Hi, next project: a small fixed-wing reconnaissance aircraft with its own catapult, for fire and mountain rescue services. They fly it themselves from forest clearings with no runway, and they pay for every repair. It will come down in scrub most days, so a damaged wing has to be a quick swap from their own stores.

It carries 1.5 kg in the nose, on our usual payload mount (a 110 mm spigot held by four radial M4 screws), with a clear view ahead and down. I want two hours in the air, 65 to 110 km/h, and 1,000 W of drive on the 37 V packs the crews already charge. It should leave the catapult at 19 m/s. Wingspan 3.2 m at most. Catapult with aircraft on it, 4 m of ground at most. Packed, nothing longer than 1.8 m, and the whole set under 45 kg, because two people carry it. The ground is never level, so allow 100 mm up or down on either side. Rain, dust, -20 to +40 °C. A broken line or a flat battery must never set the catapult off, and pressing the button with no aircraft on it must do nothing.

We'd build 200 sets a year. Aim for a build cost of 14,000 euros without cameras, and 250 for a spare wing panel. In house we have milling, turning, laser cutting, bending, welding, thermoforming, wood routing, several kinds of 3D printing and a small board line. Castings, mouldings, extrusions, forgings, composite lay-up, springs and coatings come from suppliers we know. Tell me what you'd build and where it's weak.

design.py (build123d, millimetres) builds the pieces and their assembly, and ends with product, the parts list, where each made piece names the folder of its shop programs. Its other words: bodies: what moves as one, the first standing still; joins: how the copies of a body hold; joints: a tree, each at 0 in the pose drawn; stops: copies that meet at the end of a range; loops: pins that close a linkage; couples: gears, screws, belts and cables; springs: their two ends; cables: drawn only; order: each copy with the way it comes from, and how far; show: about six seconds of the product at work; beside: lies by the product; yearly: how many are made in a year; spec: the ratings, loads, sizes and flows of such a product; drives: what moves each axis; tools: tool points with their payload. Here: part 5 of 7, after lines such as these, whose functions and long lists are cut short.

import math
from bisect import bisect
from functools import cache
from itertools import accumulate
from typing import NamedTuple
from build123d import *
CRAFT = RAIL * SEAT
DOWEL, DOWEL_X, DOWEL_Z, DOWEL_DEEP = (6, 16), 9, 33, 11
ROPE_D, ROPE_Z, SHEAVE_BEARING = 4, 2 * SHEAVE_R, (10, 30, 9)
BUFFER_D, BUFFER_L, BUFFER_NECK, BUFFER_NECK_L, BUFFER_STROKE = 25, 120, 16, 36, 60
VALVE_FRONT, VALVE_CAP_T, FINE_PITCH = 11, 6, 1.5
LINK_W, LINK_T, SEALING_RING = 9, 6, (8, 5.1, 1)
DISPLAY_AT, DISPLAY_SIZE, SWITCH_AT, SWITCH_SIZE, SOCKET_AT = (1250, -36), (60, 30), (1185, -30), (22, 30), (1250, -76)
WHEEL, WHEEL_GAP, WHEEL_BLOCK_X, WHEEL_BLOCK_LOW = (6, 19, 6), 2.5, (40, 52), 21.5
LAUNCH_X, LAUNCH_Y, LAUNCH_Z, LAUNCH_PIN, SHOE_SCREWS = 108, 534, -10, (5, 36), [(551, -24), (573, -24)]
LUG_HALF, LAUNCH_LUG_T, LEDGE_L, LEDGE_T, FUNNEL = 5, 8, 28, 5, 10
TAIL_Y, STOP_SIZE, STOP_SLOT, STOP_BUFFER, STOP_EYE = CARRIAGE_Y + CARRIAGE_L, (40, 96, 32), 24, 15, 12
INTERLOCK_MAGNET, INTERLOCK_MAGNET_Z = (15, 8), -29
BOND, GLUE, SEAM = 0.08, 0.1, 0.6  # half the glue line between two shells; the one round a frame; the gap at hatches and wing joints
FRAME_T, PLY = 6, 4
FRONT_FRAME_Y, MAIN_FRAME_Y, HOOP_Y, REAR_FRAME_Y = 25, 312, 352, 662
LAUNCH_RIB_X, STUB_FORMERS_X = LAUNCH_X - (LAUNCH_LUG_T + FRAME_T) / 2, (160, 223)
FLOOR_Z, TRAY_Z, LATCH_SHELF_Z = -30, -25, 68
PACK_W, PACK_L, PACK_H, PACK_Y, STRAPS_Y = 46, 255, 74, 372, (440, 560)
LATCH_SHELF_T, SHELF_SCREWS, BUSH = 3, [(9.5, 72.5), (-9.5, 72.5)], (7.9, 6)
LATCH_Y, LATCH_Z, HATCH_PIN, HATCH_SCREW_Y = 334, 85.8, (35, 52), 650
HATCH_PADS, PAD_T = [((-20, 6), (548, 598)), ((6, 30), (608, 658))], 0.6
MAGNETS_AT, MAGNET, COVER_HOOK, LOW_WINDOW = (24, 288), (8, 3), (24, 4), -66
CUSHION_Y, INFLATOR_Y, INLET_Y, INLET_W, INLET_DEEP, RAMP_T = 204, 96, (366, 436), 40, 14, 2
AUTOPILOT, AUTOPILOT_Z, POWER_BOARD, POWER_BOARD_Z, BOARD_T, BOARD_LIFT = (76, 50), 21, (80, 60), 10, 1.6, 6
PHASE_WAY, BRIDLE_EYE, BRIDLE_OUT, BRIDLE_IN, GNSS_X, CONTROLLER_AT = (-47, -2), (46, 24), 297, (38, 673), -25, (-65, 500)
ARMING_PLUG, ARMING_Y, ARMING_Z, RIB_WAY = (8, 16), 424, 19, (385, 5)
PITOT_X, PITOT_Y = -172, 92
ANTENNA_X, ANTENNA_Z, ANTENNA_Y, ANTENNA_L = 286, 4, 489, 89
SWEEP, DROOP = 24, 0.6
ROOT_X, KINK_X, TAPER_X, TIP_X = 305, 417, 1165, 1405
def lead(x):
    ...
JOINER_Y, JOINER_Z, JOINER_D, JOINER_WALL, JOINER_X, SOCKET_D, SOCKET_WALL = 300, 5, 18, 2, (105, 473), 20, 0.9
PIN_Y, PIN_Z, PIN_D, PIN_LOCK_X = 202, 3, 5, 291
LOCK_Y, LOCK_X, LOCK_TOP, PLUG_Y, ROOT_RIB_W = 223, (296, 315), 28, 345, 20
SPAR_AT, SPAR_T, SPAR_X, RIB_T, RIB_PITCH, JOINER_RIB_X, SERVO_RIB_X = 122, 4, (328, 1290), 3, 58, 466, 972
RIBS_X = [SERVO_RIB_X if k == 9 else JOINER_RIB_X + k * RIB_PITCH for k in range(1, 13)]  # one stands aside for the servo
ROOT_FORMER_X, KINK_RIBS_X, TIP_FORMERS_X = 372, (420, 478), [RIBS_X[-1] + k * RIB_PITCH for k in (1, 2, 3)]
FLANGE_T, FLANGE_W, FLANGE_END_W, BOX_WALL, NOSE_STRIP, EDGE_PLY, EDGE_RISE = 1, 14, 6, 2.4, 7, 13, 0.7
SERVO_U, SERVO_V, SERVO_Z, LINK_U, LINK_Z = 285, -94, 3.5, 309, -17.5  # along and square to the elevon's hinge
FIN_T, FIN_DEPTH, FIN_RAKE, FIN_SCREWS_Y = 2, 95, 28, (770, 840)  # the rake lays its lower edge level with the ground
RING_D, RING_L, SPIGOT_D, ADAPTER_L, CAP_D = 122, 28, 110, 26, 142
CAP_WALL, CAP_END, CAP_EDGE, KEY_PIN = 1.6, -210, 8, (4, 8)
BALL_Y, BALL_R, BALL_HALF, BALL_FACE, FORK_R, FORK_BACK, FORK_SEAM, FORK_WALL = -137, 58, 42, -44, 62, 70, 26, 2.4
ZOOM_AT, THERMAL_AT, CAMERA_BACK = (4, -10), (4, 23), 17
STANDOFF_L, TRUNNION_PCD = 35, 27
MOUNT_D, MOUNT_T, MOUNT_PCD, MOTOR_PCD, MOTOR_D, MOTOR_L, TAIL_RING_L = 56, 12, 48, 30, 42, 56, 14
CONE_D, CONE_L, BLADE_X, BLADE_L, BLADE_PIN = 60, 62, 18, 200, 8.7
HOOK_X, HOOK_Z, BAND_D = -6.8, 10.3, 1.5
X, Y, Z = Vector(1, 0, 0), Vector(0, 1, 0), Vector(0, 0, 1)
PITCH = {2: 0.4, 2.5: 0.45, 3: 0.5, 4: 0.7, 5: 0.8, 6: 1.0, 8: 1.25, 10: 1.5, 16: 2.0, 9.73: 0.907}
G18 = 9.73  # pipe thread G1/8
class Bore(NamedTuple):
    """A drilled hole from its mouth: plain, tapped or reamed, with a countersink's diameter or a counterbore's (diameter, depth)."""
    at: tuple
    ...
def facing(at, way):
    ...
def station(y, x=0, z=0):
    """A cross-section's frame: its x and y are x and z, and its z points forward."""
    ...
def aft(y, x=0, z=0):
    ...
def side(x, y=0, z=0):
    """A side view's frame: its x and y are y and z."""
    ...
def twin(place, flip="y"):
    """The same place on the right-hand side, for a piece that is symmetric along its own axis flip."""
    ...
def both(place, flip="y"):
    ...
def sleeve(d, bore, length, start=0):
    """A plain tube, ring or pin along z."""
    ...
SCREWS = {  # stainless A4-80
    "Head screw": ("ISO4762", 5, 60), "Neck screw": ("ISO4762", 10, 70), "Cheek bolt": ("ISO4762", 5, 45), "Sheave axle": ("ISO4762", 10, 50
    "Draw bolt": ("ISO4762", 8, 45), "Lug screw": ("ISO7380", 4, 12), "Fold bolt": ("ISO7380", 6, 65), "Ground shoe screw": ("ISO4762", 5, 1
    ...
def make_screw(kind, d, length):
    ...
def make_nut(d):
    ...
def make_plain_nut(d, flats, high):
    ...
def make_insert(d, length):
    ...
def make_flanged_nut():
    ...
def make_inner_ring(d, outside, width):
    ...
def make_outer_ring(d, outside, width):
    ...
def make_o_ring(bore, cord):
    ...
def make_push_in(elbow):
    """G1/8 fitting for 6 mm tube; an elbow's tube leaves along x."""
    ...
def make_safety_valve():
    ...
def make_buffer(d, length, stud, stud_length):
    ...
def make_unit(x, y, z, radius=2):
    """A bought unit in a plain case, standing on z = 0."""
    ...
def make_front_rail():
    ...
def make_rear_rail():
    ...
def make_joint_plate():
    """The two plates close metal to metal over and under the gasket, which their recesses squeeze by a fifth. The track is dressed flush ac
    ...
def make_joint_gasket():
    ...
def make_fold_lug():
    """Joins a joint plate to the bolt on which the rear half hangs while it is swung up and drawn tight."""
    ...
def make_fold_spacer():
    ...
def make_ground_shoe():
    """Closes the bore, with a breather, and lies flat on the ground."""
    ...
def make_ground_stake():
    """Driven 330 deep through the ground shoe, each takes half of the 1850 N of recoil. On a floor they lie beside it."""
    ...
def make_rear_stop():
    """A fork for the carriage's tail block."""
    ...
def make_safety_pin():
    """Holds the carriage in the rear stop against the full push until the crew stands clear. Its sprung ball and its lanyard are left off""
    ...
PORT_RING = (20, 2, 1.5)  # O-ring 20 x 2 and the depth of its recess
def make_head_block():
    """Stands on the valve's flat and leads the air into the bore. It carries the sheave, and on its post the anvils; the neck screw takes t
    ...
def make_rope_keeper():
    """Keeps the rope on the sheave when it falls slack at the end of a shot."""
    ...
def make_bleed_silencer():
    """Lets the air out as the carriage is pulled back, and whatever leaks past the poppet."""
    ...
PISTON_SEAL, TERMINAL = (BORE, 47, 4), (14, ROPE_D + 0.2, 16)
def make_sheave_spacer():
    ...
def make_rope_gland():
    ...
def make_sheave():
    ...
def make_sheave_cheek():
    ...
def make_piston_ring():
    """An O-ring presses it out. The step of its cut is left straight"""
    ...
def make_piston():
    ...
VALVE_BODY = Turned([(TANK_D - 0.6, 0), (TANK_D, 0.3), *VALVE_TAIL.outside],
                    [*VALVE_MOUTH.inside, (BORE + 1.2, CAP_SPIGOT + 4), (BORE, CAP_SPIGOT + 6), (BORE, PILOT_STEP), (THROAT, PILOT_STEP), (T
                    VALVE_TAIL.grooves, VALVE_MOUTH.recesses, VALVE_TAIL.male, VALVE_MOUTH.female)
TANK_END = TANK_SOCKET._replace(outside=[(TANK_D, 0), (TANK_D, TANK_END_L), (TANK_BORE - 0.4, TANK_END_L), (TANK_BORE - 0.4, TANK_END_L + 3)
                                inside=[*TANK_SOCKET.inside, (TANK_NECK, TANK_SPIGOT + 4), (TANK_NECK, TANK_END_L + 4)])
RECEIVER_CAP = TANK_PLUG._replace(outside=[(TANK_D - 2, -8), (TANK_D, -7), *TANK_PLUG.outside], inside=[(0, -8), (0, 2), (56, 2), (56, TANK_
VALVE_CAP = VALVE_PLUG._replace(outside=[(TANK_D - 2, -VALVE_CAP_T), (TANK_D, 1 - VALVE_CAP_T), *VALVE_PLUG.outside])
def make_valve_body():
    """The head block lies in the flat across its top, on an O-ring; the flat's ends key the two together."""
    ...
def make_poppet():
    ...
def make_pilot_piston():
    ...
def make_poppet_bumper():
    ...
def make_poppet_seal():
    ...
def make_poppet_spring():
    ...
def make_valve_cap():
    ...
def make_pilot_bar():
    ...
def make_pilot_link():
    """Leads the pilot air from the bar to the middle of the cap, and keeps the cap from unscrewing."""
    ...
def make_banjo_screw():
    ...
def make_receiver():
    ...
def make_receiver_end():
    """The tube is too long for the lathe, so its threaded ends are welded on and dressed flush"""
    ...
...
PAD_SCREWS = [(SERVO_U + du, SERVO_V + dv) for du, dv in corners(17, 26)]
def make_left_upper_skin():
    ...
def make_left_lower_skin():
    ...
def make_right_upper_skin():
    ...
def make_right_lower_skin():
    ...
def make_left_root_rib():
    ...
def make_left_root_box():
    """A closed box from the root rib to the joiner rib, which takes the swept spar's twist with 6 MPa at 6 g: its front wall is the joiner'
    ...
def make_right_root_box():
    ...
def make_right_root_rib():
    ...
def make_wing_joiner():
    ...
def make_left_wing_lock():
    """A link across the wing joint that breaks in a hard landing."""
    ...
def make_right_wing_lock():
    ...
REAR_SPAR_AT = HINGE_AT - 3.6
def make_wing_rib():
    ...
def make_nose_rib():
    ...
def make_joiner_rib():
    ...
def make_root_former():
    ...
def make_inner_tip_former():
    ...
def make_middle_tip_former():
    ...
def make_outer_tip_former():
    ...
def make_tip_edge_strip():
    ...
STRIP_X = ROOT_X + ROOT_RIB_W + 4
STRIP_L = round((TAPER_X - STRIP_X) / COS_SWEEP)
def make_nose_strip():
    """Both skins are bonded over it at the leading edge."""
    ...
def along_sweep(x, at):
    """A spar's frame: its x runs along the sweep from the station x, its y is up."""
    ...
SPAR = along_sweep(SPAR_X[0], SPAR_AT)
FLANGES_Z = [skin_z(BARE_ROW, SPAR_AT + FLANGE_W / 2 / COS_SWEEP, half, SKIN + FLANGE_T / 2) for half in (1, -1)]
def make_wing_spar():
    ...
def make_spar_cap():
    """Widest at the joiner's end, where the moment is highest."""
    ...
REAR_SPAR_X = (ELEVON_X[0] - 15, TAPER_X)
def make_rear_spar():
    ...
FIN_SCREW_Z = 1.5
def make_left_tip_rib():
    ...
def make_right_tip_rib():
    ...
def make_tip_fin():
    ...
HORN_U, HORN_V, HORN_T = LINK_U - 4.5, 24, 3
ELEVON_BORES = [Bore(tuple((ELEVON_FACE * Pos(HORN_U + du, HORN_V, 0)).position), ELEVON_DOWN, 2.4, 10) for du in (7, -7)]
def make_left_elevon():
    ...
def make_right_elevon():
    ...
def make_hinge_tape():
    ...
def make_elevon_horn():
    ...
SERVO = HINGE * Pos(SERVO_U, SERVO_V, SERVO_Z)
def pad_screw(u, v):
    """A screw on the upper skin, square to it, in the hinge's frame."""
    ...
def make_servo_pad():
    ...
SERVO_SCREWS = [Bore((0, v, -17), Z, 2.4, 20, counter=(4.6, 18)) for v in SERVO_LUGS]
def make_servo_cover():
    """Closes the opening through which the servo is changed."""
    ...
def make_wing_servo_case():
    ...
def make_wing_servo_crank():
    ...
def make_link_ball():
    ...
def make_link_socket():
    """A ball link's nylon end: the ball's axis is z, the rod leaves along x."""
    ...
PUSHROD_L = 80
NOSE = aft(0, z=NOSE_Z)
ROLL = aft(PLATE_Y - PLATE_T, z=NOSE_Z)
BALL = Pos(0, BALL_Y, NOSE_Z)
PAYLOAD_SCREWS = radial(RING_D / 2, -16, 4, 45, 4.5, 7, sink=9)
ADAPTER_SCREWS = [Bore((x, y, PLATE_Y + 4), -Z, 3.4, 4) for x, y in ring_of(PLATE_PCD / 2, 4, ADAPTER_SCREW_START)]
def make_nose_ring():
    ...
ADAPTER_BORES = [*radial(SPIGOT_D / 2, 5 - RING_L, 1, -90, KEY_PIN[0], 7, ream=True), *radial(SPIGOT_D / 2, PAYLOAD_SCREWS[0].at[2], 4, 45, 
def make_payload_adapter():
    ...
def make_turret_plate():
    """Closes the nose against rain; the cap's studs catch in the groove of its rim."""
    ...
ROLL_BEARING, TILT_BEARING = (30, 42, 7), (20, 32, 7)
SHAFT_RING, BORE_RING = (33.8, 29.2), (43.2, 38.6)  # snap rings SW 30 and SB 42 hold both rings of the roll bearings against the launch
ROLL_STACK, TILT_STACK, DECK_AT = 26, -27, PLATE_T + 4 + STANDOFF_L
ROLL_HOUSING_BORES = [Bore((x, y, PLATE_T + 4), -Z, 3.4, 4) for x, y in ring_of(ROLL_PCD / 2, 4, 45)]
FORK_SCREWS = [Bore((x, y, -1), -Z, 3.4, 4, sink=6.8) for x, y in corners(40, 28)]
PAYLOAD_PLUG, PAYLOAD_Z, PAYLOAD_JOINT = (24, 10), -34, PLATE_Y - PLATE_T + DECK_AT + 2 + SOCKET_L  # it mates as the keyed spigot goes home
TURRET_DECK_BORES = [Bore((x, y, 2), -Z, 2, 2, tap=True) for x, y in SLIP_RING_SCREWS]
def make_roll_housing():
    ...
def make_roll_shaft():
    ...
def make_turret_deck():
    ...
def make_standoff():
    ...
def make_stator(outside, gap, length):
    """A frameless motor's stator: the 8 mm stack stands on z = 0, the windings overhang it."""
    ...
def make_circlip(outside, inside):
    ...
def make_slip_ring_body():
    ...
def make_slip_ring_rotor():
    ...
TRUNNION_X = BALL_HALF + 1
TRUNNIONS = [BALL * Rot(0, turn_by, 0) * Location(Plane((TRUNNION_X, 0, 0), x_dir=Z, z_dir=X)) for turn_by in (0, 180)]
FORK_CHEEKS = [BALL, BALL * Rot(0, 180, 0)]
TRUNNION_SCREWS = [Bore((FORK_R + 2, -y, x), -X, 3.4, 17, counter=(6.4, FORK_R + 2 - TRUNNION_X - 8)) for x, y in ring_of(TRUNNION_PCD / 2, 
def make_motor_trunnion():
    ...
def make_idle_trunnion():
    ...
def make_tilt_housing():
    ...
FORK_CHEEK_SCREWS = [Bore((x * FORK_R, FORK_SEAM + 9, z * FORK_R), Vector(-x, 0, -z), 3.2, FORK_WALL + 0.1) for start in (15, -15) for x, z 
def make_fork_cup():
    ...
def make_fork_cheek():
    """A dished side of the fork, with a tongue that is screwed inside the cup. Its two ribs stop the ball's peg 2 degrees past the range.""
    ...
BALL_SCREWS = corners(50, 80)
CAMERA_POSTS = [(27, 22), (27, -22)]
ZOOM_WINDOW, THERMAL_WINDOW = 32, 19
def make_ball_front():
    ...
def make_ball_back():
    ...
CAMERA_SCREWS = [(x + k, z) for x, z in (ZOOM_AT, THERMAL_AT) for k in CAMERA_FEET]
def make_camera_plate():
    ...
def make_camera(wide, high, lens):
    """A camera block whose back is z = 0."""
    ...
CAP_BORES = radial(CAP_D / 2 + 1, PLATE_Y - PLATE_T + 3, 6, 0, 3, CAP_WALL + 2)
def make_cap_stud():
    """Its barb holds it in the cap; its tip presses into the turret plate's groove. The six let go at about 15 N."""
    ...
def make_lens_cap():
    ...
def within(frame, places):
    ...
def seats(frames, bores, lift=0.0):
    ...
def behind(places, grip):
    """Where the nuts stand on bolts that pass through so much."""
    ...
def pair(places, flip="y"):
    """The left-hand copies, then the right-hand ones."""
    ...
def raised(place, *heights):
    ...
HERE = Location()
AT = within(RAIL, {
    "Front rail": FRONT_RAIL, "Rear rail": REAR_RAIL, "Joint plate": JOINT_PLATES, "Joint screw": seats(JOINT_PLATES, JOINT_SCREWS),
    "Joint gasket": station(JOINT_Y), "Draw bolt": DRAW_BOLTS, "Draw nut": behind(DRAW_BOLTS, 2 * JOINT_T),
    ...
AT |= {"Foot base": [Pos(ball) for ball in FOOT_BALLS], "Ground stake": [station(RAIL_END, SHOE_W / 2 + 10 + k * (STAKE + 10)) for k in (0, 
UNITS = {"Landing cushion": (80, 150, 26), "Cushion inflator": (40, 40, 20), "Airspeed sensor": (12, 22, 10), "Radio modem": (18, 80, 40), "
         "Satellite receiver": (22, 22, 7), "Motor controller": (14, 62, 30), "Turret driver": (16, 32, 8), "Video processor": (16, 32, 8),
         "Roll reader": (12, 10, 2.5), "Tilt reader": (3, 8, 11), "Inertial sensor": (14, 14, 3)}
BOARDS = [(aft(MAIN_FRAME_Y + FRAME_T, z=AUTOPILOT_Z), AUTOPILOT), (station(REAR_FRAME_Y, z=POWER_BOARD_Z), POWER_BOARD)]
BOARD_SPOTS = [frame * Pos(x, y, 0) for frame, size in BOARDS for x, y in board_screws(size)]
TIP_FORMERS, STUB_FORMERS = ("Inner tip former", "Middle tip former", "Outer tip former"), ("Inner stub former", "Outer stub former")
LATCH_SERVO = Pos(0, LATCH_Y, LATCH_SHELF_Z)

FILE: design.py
BLADE_PINS = seats(YOKE, BLADE_BORES)

LINK_BALLS = [WING * HINGE * side(LINK_U, v, LINK_Z) for v in (SERVO_V, 0)]
PIN_L = 30
LUG_SCREW_SEATS = seats(side(LAUNCH_X), [b for bores in LUG_SCREW_BORES for b in bores])
CAMERA_PLATE, DECK = BALL * station(CAMERA_BACK + 2), ROLL * Pos(0, 0, DECK_AT)
TILT_BEARINGS = [BALL * side(x) for x in (1 - BALL_HALF, BALL_HALF - 8)]

AT |= within(CRAFT, {
    "Left push shoe": HERE, "Right push shoe": HERE, "Push shoe screw": pair(seats(HERE, PUSH_SHOE_BORES)),
    "Upper shell": Pos(0, 0, BOND), "Lower shell": Pos(0, 0, -BOND), "Parachute hatch": HERE, "Battery hatch": HERE, "Cushion cover": HERE,
    "Hatch hinge": HERE, "Hatch pin": side(-12, *HATCH_PIN), "Hatch spring": HATCH_SPRING, "Parachute sill": Pos(0, 2 * GLUE, 0), "Battery sill": HERE, "Front hatch pad": Pos(0, 0, BOND), "Rear hatch pad": Pos(0, 0, BOND),
    "Air inlet": RAMP, "Inlet cheek": both(side((INLET_W + RAMP_T) / 2), "z"), "Tether screw": seats(HERE, TETHER_BORES), "Arming socket": ARMING * Rot(180, 0, 0), "Arming plug": ARMING,
    "Hatch bracket": HERE, "Hatch insert": Pos(0, HATCH_SCREW_Y, HATCH_NUT_Z), "Thumb screw": Pos(0, HATCH_SCREW_Y, HATCH_SEAT),
    "Floor magnet": both(Pos(*MAGNETS_AT, FLOOR_Z - PLY)), "Cover magnet": both(Pos(*MAGNETS_AT, FLOOR_Z - PLY - MAGNET[1])), "Interlock magnet": aft(REAR_FRAME_Y + FRAME_T, z=INTERLOCK_MAGNET_Z),
    "Latch servo case": LATCH_SERVO, "Latch servo spline": LATCH_SERVO, "Latch servo screw": seats(Pos(0, 0, LATCH_SHELF_Z), LATCH_SERVO_BORES, 2.5),
    "Latch arm": Pos(0, LATCH_Y, LATCH_Z), "Latch screw": Pos(0, LATCH_Y, LATCH_Z + 0.4),
    **{name: station(y + FRAME_T) for name, y in (("Front frame", FRONT_FRAME_Y), ("Main frame", MAIN_FRAME_Y), ("Hoop frame", HOOP_Y), ("Rear frame", REAR_FRAME_Y))},
    "Parachute floor": Pos(0, 0, FLOOR_Z), "Battery tray": Pos(0, 0, TRAY_Z), "Latch shelf": Pos(0, 0, LATCH_SHELF_Z),
    "Shelf screw": [station(MAIN_FRAME_Y, x, z) for x, z in SHELF_SCREWS],
    "Longeron": both(Pos(LONGERON_X, HOOP_Y + FRAME_T, TRAY_Z), "x"), "Battery stop": [Pos(0, y, TRAY_Z) for y in (PACK_Y - STOP_BAR - 0.2, PACK_Y + PACK_L + 0.2)],
    "Launch rib": pair(side(LAUNCH_RIB_X), "z"), "Launch lug": pair(side(LAUNCH_X), "z"), "Front lug": pair(side(LAUNCH_X), "z"),
    "Launch lug screw": pair(LUG_SCREW_SEATS), "Launch lug nut": pair(behind(LUG_SCREW_SEATS, LAUNCH_LUG_T + FRAME_T)),
    **{f"{end} stub former": pair(side(x), "z") for end, x in zip(("Inner", "Outer"), STUB_FORMERS_X)}, "Stub edge strip": both(Pos(0, 0, EDGE_RISE), "z"),
    "Launch pin": pair([along_rail(y, z) * aft(-LUG_PIN_DEEP) for y, z in LUG_PINS]),
    "Spar socket": side(0, JOINER_Y, JOINER_Z), "Left stub rib": HERE, "Right stub rib": HERE,
    "Stub insert": pair(Pos(LOCK_X[0], LOCK_Y, LOCK_SEAT)), "Pin lock insert": pair(Pos(PIN_LOCK_X, PIN_Y, PIN_LOCK_SEAT)), "Pin lock screw": pair(Pos(PIN_LOCK_X, PIN_Y, PIN_LOCK_SEAT + 1)),
    "Root socket": pair(side(ROOT_X, PLUG_Y, JOINER_Z) * Rot(180, 0, 0)), "Left antenna fairing": HERE, "Right antenna fairing": HERE, "Antenna": pair(aft(ANTENNA_Y, ANTENNA_X, ANTENNA_Z)),
    "Pitot tube": aft(PITOT_Y, PITOT_X), "Pitot holder": HERE,
    "Battery pack": both(Pos(PACK_W / 2, PACK_Y + PACK_L / 2, TRAY_Z), "x"), "Battery strap": [station(y) for y in STRAPS_Y], "Parachute": Pos(0, 0, FLOOR_Z),
    "Landing cushion": facing((0, CUSHION_Y, FLOOR_Z - PLY), -Z), "Cushion inflator": facing((0, INFLATOR_Y, FLOOR_Z - PLY), -Z), "Airspeed sensor": Pos(-56, 220, FLOOR_Z),
    "Radio modem": Pos(67, 455, TRAY_Z), "Backup battery": Pos(-67, 405, TRAY_Z), "Satellite receiver": Pos(GNSS_X, LATCH_Y, LATCH_SHELF_Z),
    "Motor controller": Pos(*CONTROLLER_AT, TRAY_Z), "Payload plug": aft(PAYLOAD_JOINT + SEAM, z=PAYLOAD_Z),
    "Autopilot board": raised(BOARDS[0][0], BOARD_LIFT), "Power board": raised(BOARDS[1][0], BOARD_LIFT),
    "Board nut": behind(BOARD_SPOTS, FRAME_T), "Board spacer": BOARD_SPOTS, "Board screw": [spot * Pos(0, 0, BOARD_LIFT + BOARD_T) for spot in BOARD_SPOTS],
    "Seam strip": both(HERE, "z"), "Tail ring": HERE, "Tail insert": [MOUNT * Pos(*b.at[:2], 0) for b in MOUNT_SCREWS], "Motor mount": MOUNT, "Mount screw": seats(MOUNT, MOUNT_SCREWS), "Motor screw": seats(MOUNT, MOTOR_SCREWS),
    "Motor bush": [MOUNT * Pos(x, -z, -1) for x, z in PHASE_HOLES[:3]], "Tail cone": MOUNT, "Cone screw": seats(MOUNT, CONE_SCREWS), "Motor stator": MOTOR, "Motor bell": MOTOR, "Blade yoke": YOKE, "Yoke screw": seats(YOKE, YOKE_SCREWS),
    "Blade": BLADES, "Blade pin": BLADE_PINS, "Blade nut": behind(BLADE_PINS, YOKE_SIZE[1]), "Fold band": raised(YOKE, BLADE_PIN + HOOK_Z),
    **{f"{hand} {name}": wing * place for hand, wing in zip(("Left", "Right"), WINGS)
       for name, place in (("upper skin", Pos(0, 0, BOND)), ("lower skin", Pos(0, 0, -BOND)), ("root rib", HERE), ("root box", HERE), ("tip rib", HERE))},
    "Left elevon": WING * HINGE, "Right elevon": twin(WING * HINGE, "x"), "Left wing lock": HERE, "Right wing lock": HERE,
    "Lock screw": pair([Pos(LOCK_X[0], LOCK_Y, LOCK_TOP), WING * Pos(LOCK_X[1], LOCK_Y, LOCK_TOP + 0.1)]), "Root insert": pair(WING * Pos(LOCK_X[1], LOCK_Y, LOCK_SEAT)),
    "Wing joiner": pair(side(JOINER_X[0], JOINER_Y, JOINER_Z)), "Incidence pin": pair(side(ROOT_X + 12 - PIN_L, PIN_Y, PIN_Z)), "Root plug": pair(WING * side(ROOT_X + SEAM, PLUG_Y, JOINER_Z)),
    "Wing spar": pair(WING * SPAR, "z"), "Spar cap": pair([WING * SPAR * Pos(0, z, 0) * Rot(-90, 0, 0) for z in FLANGES_Z]),
    "Nose strip": pair(WING * Pos(STRIP_X, lead(STRIP_X), 0) * Rot(0, 0, SWEEP) * Pos(STRIP_L / 2, 0, 0), "x"), "Rear spar": pair(WING * along_sweep(REAR_SPAR_X[0], REAR_SPAR_AT), "z"),
    "Wing rib": pair([WING * side(x, lead(x)) for x in (*KINK_RIBS_X, *RIBS_X)], "z"), "Nose rib": pair([WING * side(x, lead(x)) for x in RIBS_X], "z"),
    "Joiner rib": pair(WING * side(JOINER_RIB_X, lead(JOINER_RIB_X)), "z"), "Root former": pair(WING * side(ROOT_FORMER_X), "z"),
    **{name: pair(WING * side(x), "z") for name, x in zip(TIP_FORMERS, TIP_FORMERS_X)}, "Tip edge strip": both(WING * Pos(0, 0, EDGE_RISE), "z"),
    "Tip fin": pair(WING * side(TIP_X + 0.3 + FIN_T / 2), "z"), "Fin screw": pair([WING * side(TIP_X + 0.3 + FIN_T, y, FIN_SCREW_Z) for y in FIN_SCREWS_Y]),
    "Hinge tape": pair(WING * HINGE * ELEVON_FACE * Pos(ELEVON_L / 2, 0, 0), "x"), "Elevon horn": pair(WING * HINGE * Pos(HORN_U, 0, 0), "x"), "Horn screw": pair(seats(WING * HINGE, ELEVON_BORES)),
    "Servo pad": pair(WING * SERVO, "x"), "Servo pad screw": pair(seats(WING * HINGE, [pad_screw(u, v) for u, v in PAD_SCREWS])),
    "Wing servo case": pair(WING * SERVO), "Wing servo crank": pair(WING * SERVO), "Servo cover": pair(WING * SERVO, "x"), "Servo screw": pair(seats(WING * SERVO, SERVO_SCREWS)),
    "Link ball": pair(LINK_BALLS), "Link socket": pair([LINK_BALLS[0], LINK_BALLS[1] * Rot(0, 0, 180)]), "Crank screw": pair(raised(LINK_BALLS[0], 3)), "Link screw": pair(raised(LINK_BALLS[1], 3)),
    "Link nut": pair(behind([LINK_BALLS[1]], 3 + HORN_T)), "Pushrod": pair(WING * HINGE * aft((SERVO_V + PUSHROD_L) / 2, LINK_U, LINK_Z)),
    "Nose ring": NOSE, "Payload screw": seats(NOSE, PAYLOAD_SCREWS), "Payload adapter": NOSE, "Adapter insert": seats(NOSE, PAYLOAD_SCREWS, (SPIGOT_D - RING_D) / 2), "Adapter screw": seats(NOSE, ADAPTER_SCREWS),
    "Key pin": seats(NOSE, ADAPTER_BORES[:1], 2 - KEY_PIN[1]),
    "Turret plate": ROLL, "Roll housing": ROLL, "Roll shaft": ROLL, "Roll bearing inner": raised(ROLL, 2, 9), "Roll bearing outer": raised(ROLL, 2, 9), "Circlip": raised(ROLL, 16.05),
    "Housing ring": raised(ROLL, 16.05), "Payload socket": station(PAYLOAD_JOINT, z=PAYLOAD_Z),
    "Roll stator": raised(ROLL, ROLL_STACK), "Roll rotor": raised(ROLL, ROLL_STACK - 1), "Roll magnet": raised(ROLL, 40.5), "Roll reader": DECK * facing((16, 0, 0), -Z),
    "Standoff": seats(ROLL, ROLL_HOUSING_BORES), "Turret deck": DECK, "Turret deck screw": seats(ROLL, ROLL_HOUSING_BORES, STANDOFF_L + 2),
    "Slip ring body": raised(DECK, 2), "Slip ring rotor": raised(DECK, 2), "Slip ring screw": seats(DECK, TURRET_DECK_BORES, 2),
    "Turret driver": DECK * Pos(30, 0, 2), "Video processor": DECK * Pos(-30, 0, 2),
    "Fork cup": BALL, "Fork cheek": FORK_CHEEKS, "Fork cheek screw": seats(BALL, FORK_CHEEK_SCREWS), "Fork screw": seats(ROLL, FORK_SCREWS), "Fork insert": seats(ROLL, FORK_SCREWS, -4),
    "Turret bush": [place * Pos(0, 0, -5) for place in (*TRUNNIONS, ROLL)], "Idle trunnion": TRUNNIONS[0], "Motor trunnion": TRUNNIONS[1], "Trunnion screw": seats(FORK_CHEEKS, TRUNNION_SCREWS),
    "Tilt housing": BALL * side(-BALL_HALF), "Tilt bearing inner": TILT_BEARINGS, "Tilt bearing outer": TILT_BEARINGS,
    "Tilt stator": BALL * side(TILT_STACK), "Tilt rotor": BALL * side(TILT_STACK - 1), "Tilt magnet": BALL * side(TRUNNION_X - 12.5),
    "Ball front": BALL, "Ball back": BALL, "Ball screw": seats(BALL, [Bore((x, 5, z), -Y, 3.2, 5) for x, z in BALL_SCREWS]),
    "Camera plate": CAMERA_PLATE, "Camera plate screw": [CAMERA_PLATE * Pos(x, z, 2) for x, z in CAMERA_POSTS], "Camera screw": [CAMERA_PLATE * facing((x, z, 0), -Z) for x, z in CAMERA_SCREWS],
    "Zoom camera": CAMERA_PLATE * Pos(*ZOOM_AT, 2), "Thermal camera": CAMERA_PLATE * Pos(*THERMAL_AT, 2), "Tilt reader": CAMERA_PLATE * Pos(28, 10, 2), "Inertial sensor": CAMERA_PLATE * facing((4, 7, 0), -Z),
    "Zoom window": BALL * aft(BALL_FACE, *ZOOM_AT), "Thermal window": BALL * aft(BALL_FACE, *THERMAL_AT), "Lens cap": NOSE, "Cap stud": seats(NOSE, CAP_BORES, -1)})


def copies(name, piece=None):
    return [place * (piece or make_screw(*SCREWS[name])) for place in AT[name]]


if __name__ == "__main__":
    assembly = Compound(children=[
        *copies("Front rail", make_front_rail()),  # Front rail
        *copies("Rear rail", make_rear_rail()),  # Rear rail
        *copies("Joint plate", make_joint_plate()),  # Joint plate
        *copies("Joint screw"),  # Joint screw
        *copies("Joint gasket", make_joint_gasket()),  # Joint gasket
        *copies("Draw bolt"),  # Draw bolt
        *copies("Draw nut", make_nut(8)),  # Draw nut
        *copies("Joint dowel", sleeve(DOWEL[0], 0, DOWEL[1])),  # Joint dowel
        *copies("Fold lug", make_fold_lug()),  # Fold lug
        *copies("Lug screw"),  # Lug screw
        *copies("Fold bolt"),  # Fold bolt
        *copies("Fold nut", make_nut(6)),  # Fold nut
        *copies("Fold spacer", make_fold_spacer()),  # Fold spacer
        *copies("Ground shoe", make_ground_shoe()),  # Ground shoe
        *copies("Ground shoe screw"),  # Ground shoe screw
        *copies("Ground stake", make_ground_stake()),  # Ground stake
        *copies("Rear stop", make_rear_stop()),  # Rear stop
        *copies("Stop screw"),  # Stop screw
        *copies("Rear buffer", make_buffer(20, STOP_BUFFER, 6, 10)),  # Rear buffer
        *copies("Safety pin", make_safety_pin()),  # Safety pin
        *copies("Head block", make_head_block()),  # Head block
        *copies("Head screw"),  # Head screw
        *copies("Neck screw"),  # Neck screw
        *copies("Rope gland", make_rope_gland()),  # Rope gland
        *copies("Anvil screw"),  # Anvil screw
        *copies("Anvil nut", make_nut(8)),  # Anvil nut
        *copies("Rope keeper", make_rope_keeper()),  # Rope keeper
        *copies("Keeper screw"),  # Keeper screw
        *copies("Bleed silencer", make_bleed_silencer()),  # Bleed silencer
        *copies("Sheave cheek", make_sheave_cheek()),  # Sheave cheek
        *copies("Cheek bolt"),  # Cheek bolt
        *copies("Cheek nut", make_nut(5)),  # Cheek nut
        *copies("Sheave", make_sheave()),  # Sheave
        *copies("Sheave bearing inner", make_inner_ring(*SHEAVE_BEARING)),  # Sheave bearing inner
        *copies("Sheave bearing outer", make_outer_ring(*SHEAVE_BEARING)),  # Sheave bearing outer
        *copies("Sheave spacer", make_sheave_spacer()),  # Sheave spacer
        *copies("Sheave axle"),  # Sheave axle
        *copies("Axle nut", make_nut(10)),  # Axle nut
        *copies("Piston", make_piston()),  # Piston
        *copies("Piston ring", make_piston_ring()),  # Piston ring
        *copies("Piston O-ring", make_o_ring(42, 3)),  # Piston O-ring
        *copies("Rope terminal", sleeve(*TERMINAL)),  # Rope terminal
        *copies("Valve body", make_valve_body()),  # Valve body
        *copies("Poppet", make_poppet()),  # Poppet
        *copies("Poppet seal", make_poppet_seal()),  # Poppet seal
        *copies("Poppet ring", make_o_ring(44, 3)),  # Poppet ring
        *copies("Poppet spring", make_poppet_spring()),  # Poppet spring
        *copies("Poppet bumper", make_poppet_bumper()),  # Poppet bumper
        *copies("Pilot piston", make_pilot_piston()),  # Pilot piston
        *copies("Poppet screw"),  # Poppet screw
        *copies("Valve cap", make_valve_cap()),  # Valve cap
        *copies("Valve cap ring", make_o_ring(52, 2)),  # Valve cap ring
        *copies("Valve screw"),  # Valve screw
        *copies("Port ring", make_o_ring(*PORT_RING[:2])),  # Port ring
        *copies("Pilot bar", make_pilot_bar()),  # Pilot bar
        *copies("Pilot bar screw"),  # Pilot bar screw
        *copies("Pilot link", make_pilot_link()),  # Pilot link
        *copies("Link plug", sleeve(3, 0, 4)),  # Link plug
        *copies("Cap banjo", make_banjo_screw()),  # Cap banjo
        *copies("Bar banjo", make_banjo_screw()),  # Bar banjo
        *copies("Sealing ring", sleeve(*SEALING_RING)),  # Sealing ring
        *copies("Receiver", make_receiver()),  # Receiver
        *copies("Receiver end", make_receiver_end()),  # Receiver end
        *copies("Receiver cap", make_receiver_cap()),  # Receiver cap
        *copies("Receiver ring", make_o_ring(66, 3)),  # Receiver ring
        *copies("Safety valve", make_safety_valve()),  # Safety valve
        *copies("Elbow fitting", make_push_in(True)),  # Elbow fitting
        *copies("Straight fitting", make_push_in(False)),  # Straight fitting
        *copies("Pilot pipe", make_pilot_pipe()),  # Pilot pipe
        *copies("Pipe union", make_pipe_union()),  # Pipe union
        *copies("Receiver clamp", make_receiver_clamp()),  # Receiver clamp
        *copies("Box clamp", make_box_clamp()),  # Box clamp
        *copies("Keel screw"),  # Keel screw
        *copies("Collar screw"),  # Collar screw
        *copies("Front leg plate", make_front_leg_plate()),  # Front leg plate
        *copies("Rear leg plate", make_rear_leg_plate()),  # Rear leg plate
        *copies("Leg plate screw"),  # Leg plate screw
        *copies("Leg pivot"),  # Leg pivot
        *copies("Pivot sleeve", make_pivot_sleeve()),  # Pivot sleeve
        *copies("Leg lock"),  # Leg lock
        *copies("Upper leg", make_upper_leg()),  # Upper leg
        *copies("Lower leg", make_lower_leg()),  # Lower leg
        *copies("Leg plug", make_leg_plug()),  # Leg plug
        *copies("Leg bush", make_leg_bush()),  # Leg bush
        *copies("Button case", make_button_case()),  # Button case
        *copies("Leg button", make_leg_button()),  # Leg button
        *copies("Foot plug", make_foot_plug()),  # Foot plug
        *copies("Foot stud", make_foot_stud()),  # Foot stud
        *copies("Box back", make_box_back()),  # Box back
        *copies("Box cover", make_box_cover()),  # Box cover
        *copies("Box screw"),  # Box screw
        *copies("Earth screw"),  # Earth screw
        *copies("Earth nut", make_nut(5)),  # Earth nut
        *copies("Grommet", make_grommet()),  # Grommet
        *copies("Compressor", make_compressor()),  # Compressor
        *copies("Accumulator", make_accumulator()),  # Accumulator
        *copies("Pilot valve", make_pilot_valve()),  # Pilot valve
        *copies("Pressure sensor", make_pressure_sensor()),  # Pressure sensor
        *copies("Unit screw"),  # Unit screw
        *copies("Air block", make_air_block()),  # Air block
        *copies("Gauge case", make_gauge_case()),  # Gauge case
        *copies("Gauge dial", make_gauge_dial()),  # Gauge dial
        *copies("Pressure controller", make_panel_unit(*DISPLAY_SIZE, 20)),  # Pressure controller
        *copies("Main switch", make_panel_unit(*SWITCH_SIZE, 22)),  # Main switch
        *copies("Fire socket", make_fire_socket()),  # Fire socket
        *copies("Socket nut", make_plain_nut(12, 15, 3)),  # Socket nut
        *copies("Reed switch", make_reed_switch()),  # Reed switch
        *copies("Reed screw"),  # Reed screw
        *copies("Lead clip", make_lead_clip()),  # Lead clip
        *copies("Clip screw, thread lock"),  # Clip screw, thread lock
        *copies("Fire relay", make_fire_relay()),  # Fire relay
        *copies("Relay screw, thread lock"),  # Relay screw, thread lock
        *copies("Interlock socket", make_interlock_socket()),  # Interlock socket
        *copies("Interlock nut", make_plain_nut(10, 12, 2.5)),  # Interlock nut
        *copies("Interlock plug", make_interlock_plug()),  # Interlock plug
        *copies("Carriage plate", make_carriage_plate()),  # Carriage plate
        *copies("Slipper", make_slipper()),  # Slipper
        *copies("Slipper screw"),  # Slipper screw
        *copies("Roller inner", make_roller_inner()),  # Roller inner
        *copies("Roller outer", make_roller_outer()),  # Roller outer
        *copies("Roller spacer", make_roller_spacer()),  # Roller spacer
        *copies("Roller bolt"),  # Roller bolt
        *copies("Roller nut", make_nut(8)),  # Roller nut
        *copies("Pull block", make_pull_block()),  # Pull block
        *copies("Pull block screw"),  # Pull block screw
        *copies("Front buffer", make_front_buffer()),  # Front buffer
        *copies("Buffer plunger", make_buffer_plunger()),  # Buffer plunger
        *copies("Wheel block", make_wheel_block()),  # Wheel block
        *copies("Wheel block screw"),  # Wheel block screw
        *copies("Tail block", make_tail_block()),  # Tail block
        *copies("Tail block screw"),  # Tail block screw
        *copies("Wheel spacer", make_wheel_spacer()),  # Wheel spacer
        *copies("Wheel inner", make_inner_ring(*WHEEL)),  # Wheel inner
        *copies("Wheel outer", make_outer_ring(*WHEEL)),  # Wheel outer
        *copies("Wheel screw"),  # Wheel screw
        *copies("Cross bar", make_cross_bar()),  # Cross bar
        *copies("Cross bar screw"),  # Cross bar screw
        *copies("Cradle plate", make_cradle_plate()),  # Cradle plate
        *copies("Cradle screw"),  # Cradle screw
        *copies("Foot base", make_foot_base()),  # Foot base
        *copies("Front shoe", make_front_shoe()),  # Front shoe
        *copies("Front shoe screw"),  # Front shoe screw
        *copies("Left push shoe", make_left_push_shoe()),  # Left push shoe

        *copies("Right push shoe", make_right_push_shoe()),  # Right push shoe
        *copies("Push shoe screw"),  # Push shoe screw
        *copies("Upper shell", make_upper_shell()),  # Upper shell
        *copies("Lower shell", make_lower_shell()),  # Lower shell
        *copies("Parachute hatch", make_parachute_hatch()),  # Parachute hatch
        *copies("Battery hatch", make_battery_hatch()),  # Battery hatch
        *copies("Cushion cover", make_cushion_cover()),  # Cushion cover
        *copies("Hatch hinge", make_hatch_hinge()),  # Hatch hinge
        *copies("Hatch pin", sleeve(2, 0, 24)),  # Hatch pin
        *copies("Hatch spring", make_hatch_spring()),  # Hatch spring
        *copies("Parachute sill", make_parachute_sill()),  # Parachute sill
        *copies("Battery sill", make_battery_sill()),  # Battery sill
        *copies("Front hatch pad", make_hatch_pad(*HATCH_PADS[0])),  # Front hatch pad
        *copies("Rear hatch pad", make_hatch_pad(*HATCH_PADS[1])),  # Rear hatch pad
        *copies("Air inlet", make_air_inlet()),  # Air inlet
        *copies("Inlet cheek", make_inlet_cheek()),  # Inlet cheek
        *copies("Tether screw"),  # Tether screw
        *copies("Arming socket", make_blind_socket(*ARMING_PLUG)),  # Arming socket
        *copies("Arming plug", make_blind_plug(*ARMING_PLUG, 12)),  # Arming plug
        *copies("Hatch bracket", make_hatch_bracket()),  # Hatch bracket
        *copies("Hatch insert", make_insert(3, 4)),  # Hatch insert
        *copies("Thumb screw", make_thumb_screw()),  # Thumb screw
        *copies("Floor magnet", sleeve(MAGNET[0], 0, MAGNET[1])),  # Floor magnet
        *copies("Cover magnet", sleeve(MAGNET[0], 0, MAGNET[1])),  # Cover magnet
        *copies("Interlock magnet", sleeve(INTERLOCK_MAGNET[0], 0, INTERLOCK_MAGNET[1])),  # Interlock magnet
        *copies("Latch servo case", make_latch_servo_case()),  # Latch servo case
        *copies("Latch servo spline", make_latch_servo_spline()),  # Latch servo spline
        *copies("Latch servo screw"),  # Latch servo screw
        *copies("Latch arm", make_latch_arm()),  # Latch arm
        *copies("Latch screw"),  # Latch screw
        *copies("Front frame", make_front_frame()),  # Front frame
        *copies("Main frame", make_main_frame()),  # Main frame
        *copies("Hoop frame", make_hoop_frame()),  # Hoop frame
        *copies("Rear frame", make_rear_frame()),  # Rear frame
        *copies("Parachute floor", make_parachute_floor()),  # Parachute floor
        *copies("Battery tray", make_battery_tray()),  # Battery tray
        *copies("Latch shelf", make_latch_shelf()),  # Latch shelf
        *copies("Shelf screw"),  # Shelf screw
        *copies("Longeron", make_longeron()),  # Longeron
        *copies("Battery stop", make_battery_stop()),  # Battery stop
        *copies("Launch rib", make_launch_rib()),  # Launch rib
        *copies("Launch lug", make_launch_lug()),  # Launch lug
        *copies("Front lug", make_front_lug()),  # Front lug
        *copies("Launch lug screw"),  # Launch lug screw
        *copies("Launch lug nut", make_flanged_nut()),  # Launch lug nut
        *copies("Inner stub former", make_inner_stub_former()),  # Inner stub former
        *copies("Outer stub former", make_outer_stub_former()),  # Outer stub former
        *copies("Stub edge strip", make_stub_edge_strip()),  # Stub edge strip
        *copies("Launch pin", make_launch_pin()),  # Launch pin
        *copies("Spar socket", make_spar_socket()),  # Spar socket
        *copies("Left stub rib", make_left_stub_rib()),  # Left stub rib
        *copies("Right stub rib", make_right_stub_rib()),  # Right stub rib
        *copies("Stub insert", make_insert(4, 6)),  # Stub insert
        *copies("Pin lock insert", make_insert(3, 4)),  # Pin lock insert
        *copies("Pin lock screw"),  # Pin lock screw
        *copies("Root socket", make_blind_socket(*PLUG_SIZE)),  # Root socket
        *copies("Left antenna fairing", make_left_antenna_fairing()),  # Left antenna fairing
        *copies("Right antenna fairing", make_right_antenna_fairing()),  # Right antenna fairing
        *copies("Antenna", make_antenna()),  # Antenna
        *copies("Pitot tube", make_pitot_tube()),  # Pitot tube
        *copies("Pitot holder", make_pitot_holder()),  # Pitot holder
        *copies("Battery pack", make_battery_pack()),  # Battery pack
        *copies("Battery strap", make_battery_strap()),  # Battery strap
        *copies("Parachute", make_parachute()),  # Parachute
        *copies("Landing cushion", make_unit(*UNITS["Landing cushion"], 1)),  # Landing cushion
        *copies("Cushion inflator", make_unit(*UNITS["Cushion inflator"], 1)),  # Cushion inflator
        *copies("Airspeed sensor", make_unit(*UNITS["Airspeed sensor"], 1)),  # Airspeed sensor
        *copies("Radio modem", make_unit(*UNITS["Radio modem"], 1)),  # Radio modem
        *copies("Backup battery", make_unit(*UNITS["Backup battery"], 1)),  # Backup battery
        *copies("Satellite receiver", make_unit(*UNITS["Satellite receiver"], 1)),  # Satellite receiver
        *copies("Motor controller", make_unit(*UNITS["Motor controller"], 1)),  # Motor controller
        *copies("Payload plug", make_blind_plug(*PAYLOAD_PLUG, FRONT_FRAME_Y - PAYLOAD_JOINT - SEAM)),  # Payload plug
        *copies("Payload socket", make_blind_socket(*PAYLOAD_PLUG)),  # Payload socket
        *copies("Autopilot board", make_autopilot_board()),  # Autopilot board
        *copies("Power board", make_power_board()),  # Power board
        *copies("Board nut", make_flanged_nut()),  # Board nut
        *copies("Board spacer", sleeve(6, 3.2, BOARD_LIFT)),  # Board spacer
        *copies("Board screw"),  # Board screw
        *copies("Seam strip", make_seam_strip()),  # Seam strip
        *copies("Tail ring", make_tail_ring()),  # Tail ring
        *copies("Tail insert", make_insert(3, 4)),  # Tail insert
        *copies("Motor mount", make_motor_mount()),  # Motor mount
        *copies("Mount screw"),  # Mount screw
        *copies("Motor screw"),  # Motor screw
        *copies("Motor bush", sleeve(*BUSH, MOUNT_T + 1)),  # Motor bush
        *copies("Tail cone", make_tail_cone()),  # Tail cone
        *copies("Cone screw"),  # Cone screw
        *copies("Motor stator", make_motor_stator()),  # Motor stator
        *copies("Motor bell", make_motor_bell()),  # Motor bell
        *copies("Blade yoke", make_blade_yoke()),  # Blade yoke
        *copies("Yoke screw"),  # Yoke screw
        *copies("Blade", make_blade()),  # Blade
        *copies("Blade pin"),  # Blade pin
        *copies("Blade nut", make_nut(3)),  # Blade nut
        *copies("Fold band", make_fold_band()),  # Fold band
        *copies("Left upper skin", make_left_upper_skin()),  # Left upper skin
        *copies("Left lower skin", make_left_lower_skin()),  # Left lower skin
        *copies("Left root rib", make_left_root_rib()),  # Left root rib
        *copies("Left root box", make_left_root_box()),  # Left root box
        *copies("Left tip rib", make_left_tip_rib()),  # Left tip rib
        *copies("Right upper skin", make_right_upper_skin()),  # Right upper skin
        *copies("Right lower skin", make_right_lower_skin()),  # Right lower skin
        *copies("Right root rib", make_right_root_rib()),  # Right root rib
        *copies("Right root box", make_right_root_box()),  # Right root box
        *copies("Right tip rib", make_right_tip_rib()),  # Right tip rib
        *copies("Left elevon", make_left_elevon()),  # Left elevon
        *copies("Right elevon", make_right_elevon()),  # Right elevon
        *copies("Left wing lock", make_left_wing_lock()),  # Left wing lock
        *copies("Right wing lock", make_right_wing_lock()),  # Right wing lock
        *copies("Lock screw"),  # Lock screw
        *copies("Root insert", make_insert(4, 6)),  # Root insert
        *copies("Wing joiner", make_wing_joiner()),  # Wing joiner
        *copies("Incidence pin", sleeve(PIN_D, 0, PIN_L)),  # Incidence pin
        *copies("Root plug", make_blind_plug(*PLUG_SIZE, 14)),  # Root plug
        *copies("Wing spar", make_wing_spar()),  # Wing spar
        *copies("Rear spar", make_rear_spar()),  # Rear spar
        *copies("Wing rib", make_wing_rib()),  # Wing rib
        *copies("Nose rib", make_nose_rib()),  # Nose rib
        *copies("Spar cap", make_spar_cap()),  # Spar cap
        *copies("Nose strip", make_nose_strip()),  # Nose strip
        *copies("Joiner rib", make_joiner_rib()),  # Joiner rib
        *copies("Root former", make_root_former()),  # Root former
        *copies("Inner tip former", make_inner_tip_former()),  # Inner tip former
        *copies("Middle tip former", make_middle_tip_former()),  # Middle tip former
        *copies("Outer tip former", make_outer_tip_former()),  # Outer tip former
        *copies("Tip edge strip", make_tip_edge_strip()),  # Tip edge strip
        *copies("Tip fin", make_tip_fin()),  # Tip fin
        *copies("Fin screw"),  # Fin screw
        *copies("Hinge tape", make_hinge_tape()),  # Hinge tape
        *copies("Elevon horn", make_elevon_horn()),  # Elevon horn
        *copies("Horn screw"),  # Horn screw
        *copies("Servo pad", make_servo_pad()),  # Servo pad
        *copies("Servo pad screw"),  # Servo pad screw
        *copies("Wing servo case", make_wing_servo_case()),  # Wing servo case
        *copies("Wing servo crank", make_wing_servo_crank()),  # Wing servo crank
        *copies("Servo cover", make_servo_cover()),  # Servo cover
        *copies("Servo screw"),  # Servo screw
        *copies("Link ball", make_link_ball()),  # Link ball
        *copies("Link socket", make_link_socket()),  # Link socket
        *copies("Crank screw"),  # Crank screw
        *copies("Link screw"),  # Link screw
        *copies("Link nut", make_plain_nut(2, 4, 1.6)),  # Link nut
        *copies("Pushrod", sleeve(2, 0, PUSHROD_L, -PUSHROD_L)),  # Pushrod
        *copies("Nose ring", make_nose_ring()),  # Nose ring
        *copies("Payload screw"),  # Payload screw
        *copies("Payload adapter", make_payload_adapter()),  # Payload adapter
        *copies("Adapter insert", make_insert(4, 6)),  # Adapter insert
        *copies("Adapter screw"),  # Adapter screw
        *copies("Key pin", sleeve(KEY_PIN[0], 0, KEY_PIN[1])),  # Key pin
        *copies("Turret plate", make_turret_plate()),  # Turret plate
        *copies("Roll housing", make_roll_housing()),  # Roll housing
        *copies("Roll shaft", make_roll_shaft()),  # Roll shaft
        *copies("Roll bearing inner", make_inner_ring(*ROLL_BEARING)),  # Roll bearing inner
        *copies("Roll bearing outer", make_outer_ring(*ROLL_BEARING)),  # Roll bearing outer
        *copies("Circlip", make_circlip(*SHAFT_RING)),  # Circlip
        *copies("Housing ring", make_circlip(*BORE_RING)),  # Housing ring
        *copies("Roll stator", make_stator(50, 35, 16)),  # Roll stator
        *copies("Roll rotor", sleeve(34.4, 26, 10)),  # Roll rotor
        *copies("Roll magnet", sleeve(34, 26, 3)),  # Roll magnet
        *copies("Roll reader", make_unit(*UNITS["Roll reader"], 1)),  # Roll reader
        *copies("Standoff", make_standoff()),  # Standoff
        *copies("Turret deck", make_turret_deck()),  # Turret deck
        *copies("Turret deck screw"),  # Turret deck screw
        *copies("Slip ring body", make_slip_ring_body()),  # Slip ring body
        *copies("Slip ring rotor", make_slip_ring_rotor()),  # Slip ring rotor
        *copies("Slip ring screw"),  # Slip ring screw
        *copies("Turret driver", make_unit(*UNITS["Turret driver"], 1)),  # Turret driver
        *copies("Video processor", make_unit(*UNITS["Video processor"], 1)),  # Video processor
        *copies("Fork cup", make_fork_cup()),  # Fork cup
        *copies("Fork cheek", make_fork_cheek()),  # Fork cheek
        *copies("Fork cheek screw"),  # Fork cheek screw
        *copies("Fork screw"),  # Fork screw
        *copies("Fork insert", make_insert(3, 4)),  # Fork insert
        *copies("Turret bush", sleeve(*BUSH, 11)),  # Turret bush
        *copies("Idle trunnion", make_idle_trunnion()),  # Idle trunnion
        *copies("Motor trunnion", make_motor_trunnion()),  # Motor trunnion
        *copies("Trunnion screw"),  # Trunnion screw
        *copies("Tilt housing", make_tilt_housing()),  # Tilt housing
        *copies("Tilt bearing inner", make_inner_ring(*TILT_BEARING)),  # Tilt bearing inner
        *copies("Tilt bearing outer", make_outer_ring(*TILT_BEARING)),  # Tilt bearing outer
        *copies("Tilt stator", make_stator(40, 25.5, 15.2)),  # Tilt stator
        *copies("Tilt rotor", sleeve(24.9, 17, 10)),  # Tilt rotor
        *copies("Tilt magnet", sleeve(24, 17, 2.5)),  # Tilt magnet
        *copies("Ball front", make_ball_front()),  # Ball front
        *copies("Ball back", make_ball_back()),  # Ball back
        *copies("Ball screw"),  # Ball screw
        *copies("Camera plate", make_camera_plate()),  # Camera plate
        *copies("Camera plate screw"),  # Camera plate screw
        *copies("Camera screw"),  # Camera screw
        *copies("Zoom camera", make_camera(30, 36, 26)),  # Zoom camera
        *copies("Thermal camera", make_camera(24, 24, 15)),  # Thermal camera
        *copies("Tilt reader", make_unit(*UNITS["Tilt reader"], 1)),  # Tilt reader
        *copies("Inertial sensor", make_unit(*UNITS["Inertial sensor"], 1)),  # Inertial sensor
        *copies("Zoom window", sleeve(ZOOM_WINDOW, 0, 2)),  # Zoom window
        *copies("Thermal window", sleeve(THERMAL_WINDOW, 0, 2)),  # Thermal window
        *copies("Lens cap", make_lens_cap()),  # Lens cap
        *copies("Cap stud", make_cap_stud()),  # Cap stud
    ])


# ---------------------------------------------------------------- the product

def made(material, finish, *names, **more):
    return {name: {"folder": name.lower().replace(" ", "_"), "material": material, "finish": finish, **more} for name in names}


def standard(size, *names):
    return {name: {"bought": size} for name in names}


def unit(sold_as, material, finish, grams, *threads, **more):
    return {"bought": sold_as, "material": material, "finish": finish, "grams": grams, **({"threads": list(threads)} if threads else {}), **more}


def thread(male, d, start, end, x=0, y=0):
    return {"male": male, "d": d, "pitch": PITCH[d], "from": [x, y, start], "to": [x, y, end]}


def fine_threads(shape):
    return [{"male": male, "d": d, "pitch": FINE_PITCH, "from": [0, 0, low], "to": [0, 0, high]} for male, threads in ((True, shape.male), (False, shape.female)) for d, low, high in threads]


def every(*names):
    return [f"{name}-{k + 1}" for name in names for k in range(len(AT[name]))]


def half(k, *names):
    """The left-hand (0) or right-hand (1) copies, or those at the front (0) and at the back (1)."""
    return [copy for name in names for copy in every(name)[k * len(AT[name]) // 2:(k + 1) * len(AT[name]) // 2]]


def place_of(copy):
    name, number = copy.rsplit("-", 1)
    return AT[name][int(number) - 1]


def point(frame, *at):
    return [round(v, 3) for v in (frame * Pos(*at)).position]


def way(frame, along):
    return [round(v, 6) + 0.0 for v in (frame * Pos(along)).position - frame.position]


def joined(how, to, *pieces):
    return [[copy, to, how] for copy in pieces]


def mated(how, first, second):
    return [[a, b, how] for a, b in zip(first, second, strict=True)]


def joint(name, kind, on, frame, at, axis, span=None, moves=None, **more):
    return {"name": name, "type": kind, "on": on, "moves": moves or name, "at": point(frame, *at), "axis": way(frame, axis), **({"range": list(span)} if span else {}), **more}


def put(pieces, frame=None, along=Z, travel=60):
    """One step of the order: these copies come from that side."""
    return {"put": [pieces] if isinstance(pieces, str) else pieces, **({"from": way(frame, along), "travel": travel} if frame else {})}


def fit(pieces, travel=30, along=Z):
    """The steps that bring each copy in along its own axis."""
    steps = {}
    for copy in pieces:
        steps.setdefault(tuple(round(v, 4) for v in way(place_of(copy), along)), put([], place_of(copy), along, travel))["put"].append(copy)
    return list(steps.values())


def moved(piece, frame, *moves, **more):
    """A step whose way, from the piece's place outward, has several moves."""
    return {"put": [piece], "path": [way(frame, move) for move in moves], **more}


def group(name, *steps):
    return {"group": name, "steps": list(steps)}


def cable(d, finish, *legs):
    """Each leg is a body, a frame and points in it; a point's direction follows its neighbours unless it is given."""
    spots = [(body, frame, spot) for body, frame, *points in legs for spot in points]
    path = [Vector(point(frame, *spot[:3])) for _, frame, spot in spots]
    ways = [way(frame, spot[3]) if len(spot) > 3 else [round(v, 4) for v in ((path[min(k + 1, len(path) - 1)] - path[k]).normalized() + (path[k] - path[max(k - 1, 0)]).normalized()
                                                                             if 0 < k < len(path) - 1 else path[min(k + 1, len(path) - 1)] - path[max(k - 1, 0)]).normalized()]
            for k, (_, frame, spot) in enumerate(spots)]
    return {"d": d, "finish": finish, "through": [[body, list(at), along] for (body, _, _), at, along in zip(spots, path, ways)]}


AL, PLASTIC, STEEL = "aluminium 6061-T6", "ABS", "mild steel S235"
ANODISED, BLACK, WHITE, ORANGE, YELLOW = "#15161a anodised aluminium", "black paint", "white paint", "#f2570f paint", "#e3c21c paint"
HANDS = ("left", "right")
PIPE_THREAD = thread(True, G18, 0, -6)

PIECES = {
    **made("aluminium 6063-T6", ANODISED, "Front rail", "Rear rail", "Pilot bar", "Upper leg", "Lower leg"),
    **made(AL, ANODISED, "Joint plate", "Fold lug", "Fold spacer", "Rear stop", "Head block", "Sheave cheek", "Sheave", "Pilot link", "Receiver",
           "Receiver clamp", "Box clamp", "Front leg plate", "Rear leg plate", "Leg plug", "Foot plug", "Carriage plate", "Pull block", "Cross bar", "Cradle plate", "Turret plate",
           "Wheel block", "Tail block", "Ground stake"),
    **{name: made(AL, ANODISED, name, threads=fine_threads(shape))[name] for name, shape in (("Valve body", VALVE_BODY), ("Valve cap", VALVE_CAP), ("Receiver end", TANK_END), ("Receiver cap", RECEIVER_CAP))},
    **made("phenolic laminate", "#2a2118 plastic", "Leg bush"),
    **made(AL, "aluminium", "Poppet", "Pilot piston", "Sheave spacer", "Roller spacer", "Wheel spacer", "Air block", "Motor mount", "Roll housing", "Roll shaft", "Turret deck", "Idle trunnion", "Motor trunnion", "Tilt housing", "Camera plate"),
    **made("aluminium 7075-T6", "aluminium", "Spar socket", "Wing joiner", "Spar cap", "Joiner rib"), **made("aluminium 7075-T6", ANODISED, "Blade yoke", "Pivot sleeve", "Launch lug", "Front lug"),
    **made("aluminium 5052-H32", BLACK, "Ground shoe", "Box back", "Box cover"),
    **made("acetal (POM)", "black plastic", "Rope gland", "Rope keeper", "Slipper", "Piston", "Payload adapter"), **made("rubber NBR", "black rubber", "Joint gasket", "Poppet seal", "Poppet bumper"),
    **made("stainless steel 304", "stainless steel", "Pilot pipe", "Poppet spring", "Hatch spring"), **made("stainless steel 303", "stainless steel", "Launch pin"),
    **made("PC", WHITE, "Upper shell", "Left upper skin", "Right upper skin", "Tip fin"), **made("PC", ORANGE, "Lower shell", "Left lower skin", "Right lower skin"),
    **made("PA12", WHITE, "Parachute hatch", "Battery hatch", "Left antenna fairing", "Right antenna fairing", "Tail cone"),
    **made("PA12", ORANGE, "Cushion cover", "Servo cover"), **made("PC", "white plastic", "Parachute sill", "Battery sill"),
    **made("PA12", YELLOW, "Left wing lock", "Right wing lock"), **made("PA12", BLACK, "Nose ring"), **made("HDPE", "white plastic", "Lens cap"),
    **made("PA12", "black plastic", "Front shoe", "Left push shoe", "Right push shoe", "Fork cup", "Fork cheek", "Ball front", "Ball back"),
    **made("PA12", "white plastic", "Hatch hinge", "Hatch bracket", "Left stub rib", "Right stub rib", "Pitot holder", "Tail ring", "Left root rib", "Right root rib", "Left root box", "Right root box", "Left tip rib", "Right tip rib",
           "Elevon horn", "Servo pad", "Latch shelf"),
    **made("plywood", "plywood", "Front frame", "Main frame", "Hoop frame", "Rear frame", "Parachute floor", "Battery tray", "Launch rib", "Air inlet", "Inlet cheek", "Seam strip", *STUB_FORMERS, "Stub edge strip",
           "Wing spar", "Rear spar", "Wing rib", "Nose rib", "Root former", *TIP_FORMERS, "Tip edge strip"),
    **made("spruce", "spruce", "Longeron", "Battery stop", "Nose strip"), **made("spruce", WHITE, "Left elevon", "Right elevon"), **made("FR4", "green plastic", "Autopilot board", "Power board"),
    **{name: {"bought": f"{kind} {'' if kind == 'TAPPING' else 'M'}{d}x{length}", "finish": "blackened steel" if name == "Leg lock" else "stainless steel"} for name, (kind, d, length) in SCREWS.items()},
    **standard("ISO4032 M2", "Link nut"), **standard("ISO10511 M3", "Blade nut"), **standard("ISO7040 M5", "Cheek nut", "Earth nut"), **standard("ISO7040 M6", "Fold nut"),
    **standard("ISO7040 M8", "Draw nut", "Anvil nut", "Roller nut"), **standard("ISO7040 M10", "Axle nut"),
    **standard("INSERT M3x4", "Hatch insert", "Pin lock insert", "Tail insert", "Fork insert"), **standard("INSERT M4x6", "Stub insert", "Root insert", "Adapter insert"),
    **standard("BEARING 6200", "Sheave bearing inner", "Sheave bearing outer"), **standard("BEARING 626", "Wheel inner", "Wheel outer"),
    **standard("BEARING 6804", "Tilt bearing inner", "Tilt bearing outer"),
    **standard("ORING 42x3", "Piston O-ring"), **standard("ORING 44x3", "Poppet ring"), **standard("ORING 52x2", "Valve cap ring"), **standard("ORING 66x3", "Receiver ring"), **standard("ORING 20x2", "Port ring"),
    **standard("MAGNET 8x3", "Floor magnet", "Cover magnet"), **standard("ISO2338 2x24", "Hatch pin"), **standard(f"ISO2338 {PIN_D}x{PIN_L}", "Incidence pin"),
    **standard("ISO2338 4x8", "Key pin"), **standard("ISO2338 6x16", "Joint dowel"), **standard(f"ROD M2x{PUSHROD_L}", "Pushrod"),
    "Front buffer": unit("viscoelastic buffer 25 x 120, stroke 60, 360 J, neck M16", "aluminium 7075-T6", ANODISED, 160, thread(True, BUFFER_NECK, 0, -BUFFER_NECK_L)),
    "Buffer plunger": unit("viscoelastic buffer 25 x 120, stroke 60, 360 J, neck M16", "stainless steel 420", "stainless steel", 46),
    **{f"Roller {ring}": unit("sealed yoke track roller, needle bearing NATR8, 8 x 24 x 15", "bearing steel 100Cr6", "chrome", grams) for ring, grams in (("inner", 14), ("outer", 27))},
    "Button case": unit("sprung locking button 6 mm for 25 mm tube, 12 N", "stainless steel 304", "stainless steel", 10),
    "Leg button": unit("sprung locking button 6 mm for 25 mm tube, 12 N", "stainless steel 304", "stainless steel", 4),
    **{name: unit("banjo screw M5 x 16, low head", STEEL, finish, 3, thread(True, 5, -7, -16)) for name, finish in (("Cap banjo", "nickel"), ("Bar banjo", "blackened steel"))},
    "Sealing ring": unit("sealing ring 5 x 8 x 1", "PA6", "black plastic", 0.1), "Link plug": unit("sealing plug 3 x 4", "stainless steel 304", "stainless steel", 0.2),
    "Bleed silencer": unit("throttling silencer M5", "brass C360", "nickel", 3, thread(True, 5, 0, -4)),
    "Piston ring": unit("step-cut piston ring 50 x 47 x 4 for crossing ports", "PA6", "black plastic", 1, flexible=True),
    "Rope terminal": unit("cone terminal 14 x 16 for 4 mm UHMWPE rope, 10 kN", AL, "aluminium", 6),
    "Safety valve": unit("safety valve G1/8, 11 bar, with a ring that lets the air off", "brass C360", "brass", 18, PIPE_THREAD),
    "Rear buffer": unit("rubber stop buffer 20 x 15, stud M6", "rubber", "black rubber", 10, thread(True, 6, 0, -10)),
    "Safety pin": unit("detent pin 8 x 40 with ring and 3 m lanyard", "stainless steel 304", "stainless steel", 28),
    "Elbow fitting": unit("push-in elbow G1/8 for 6 mm tube, 16 bar", "brass C360", "nickel", 14, PIPE_THREAD),
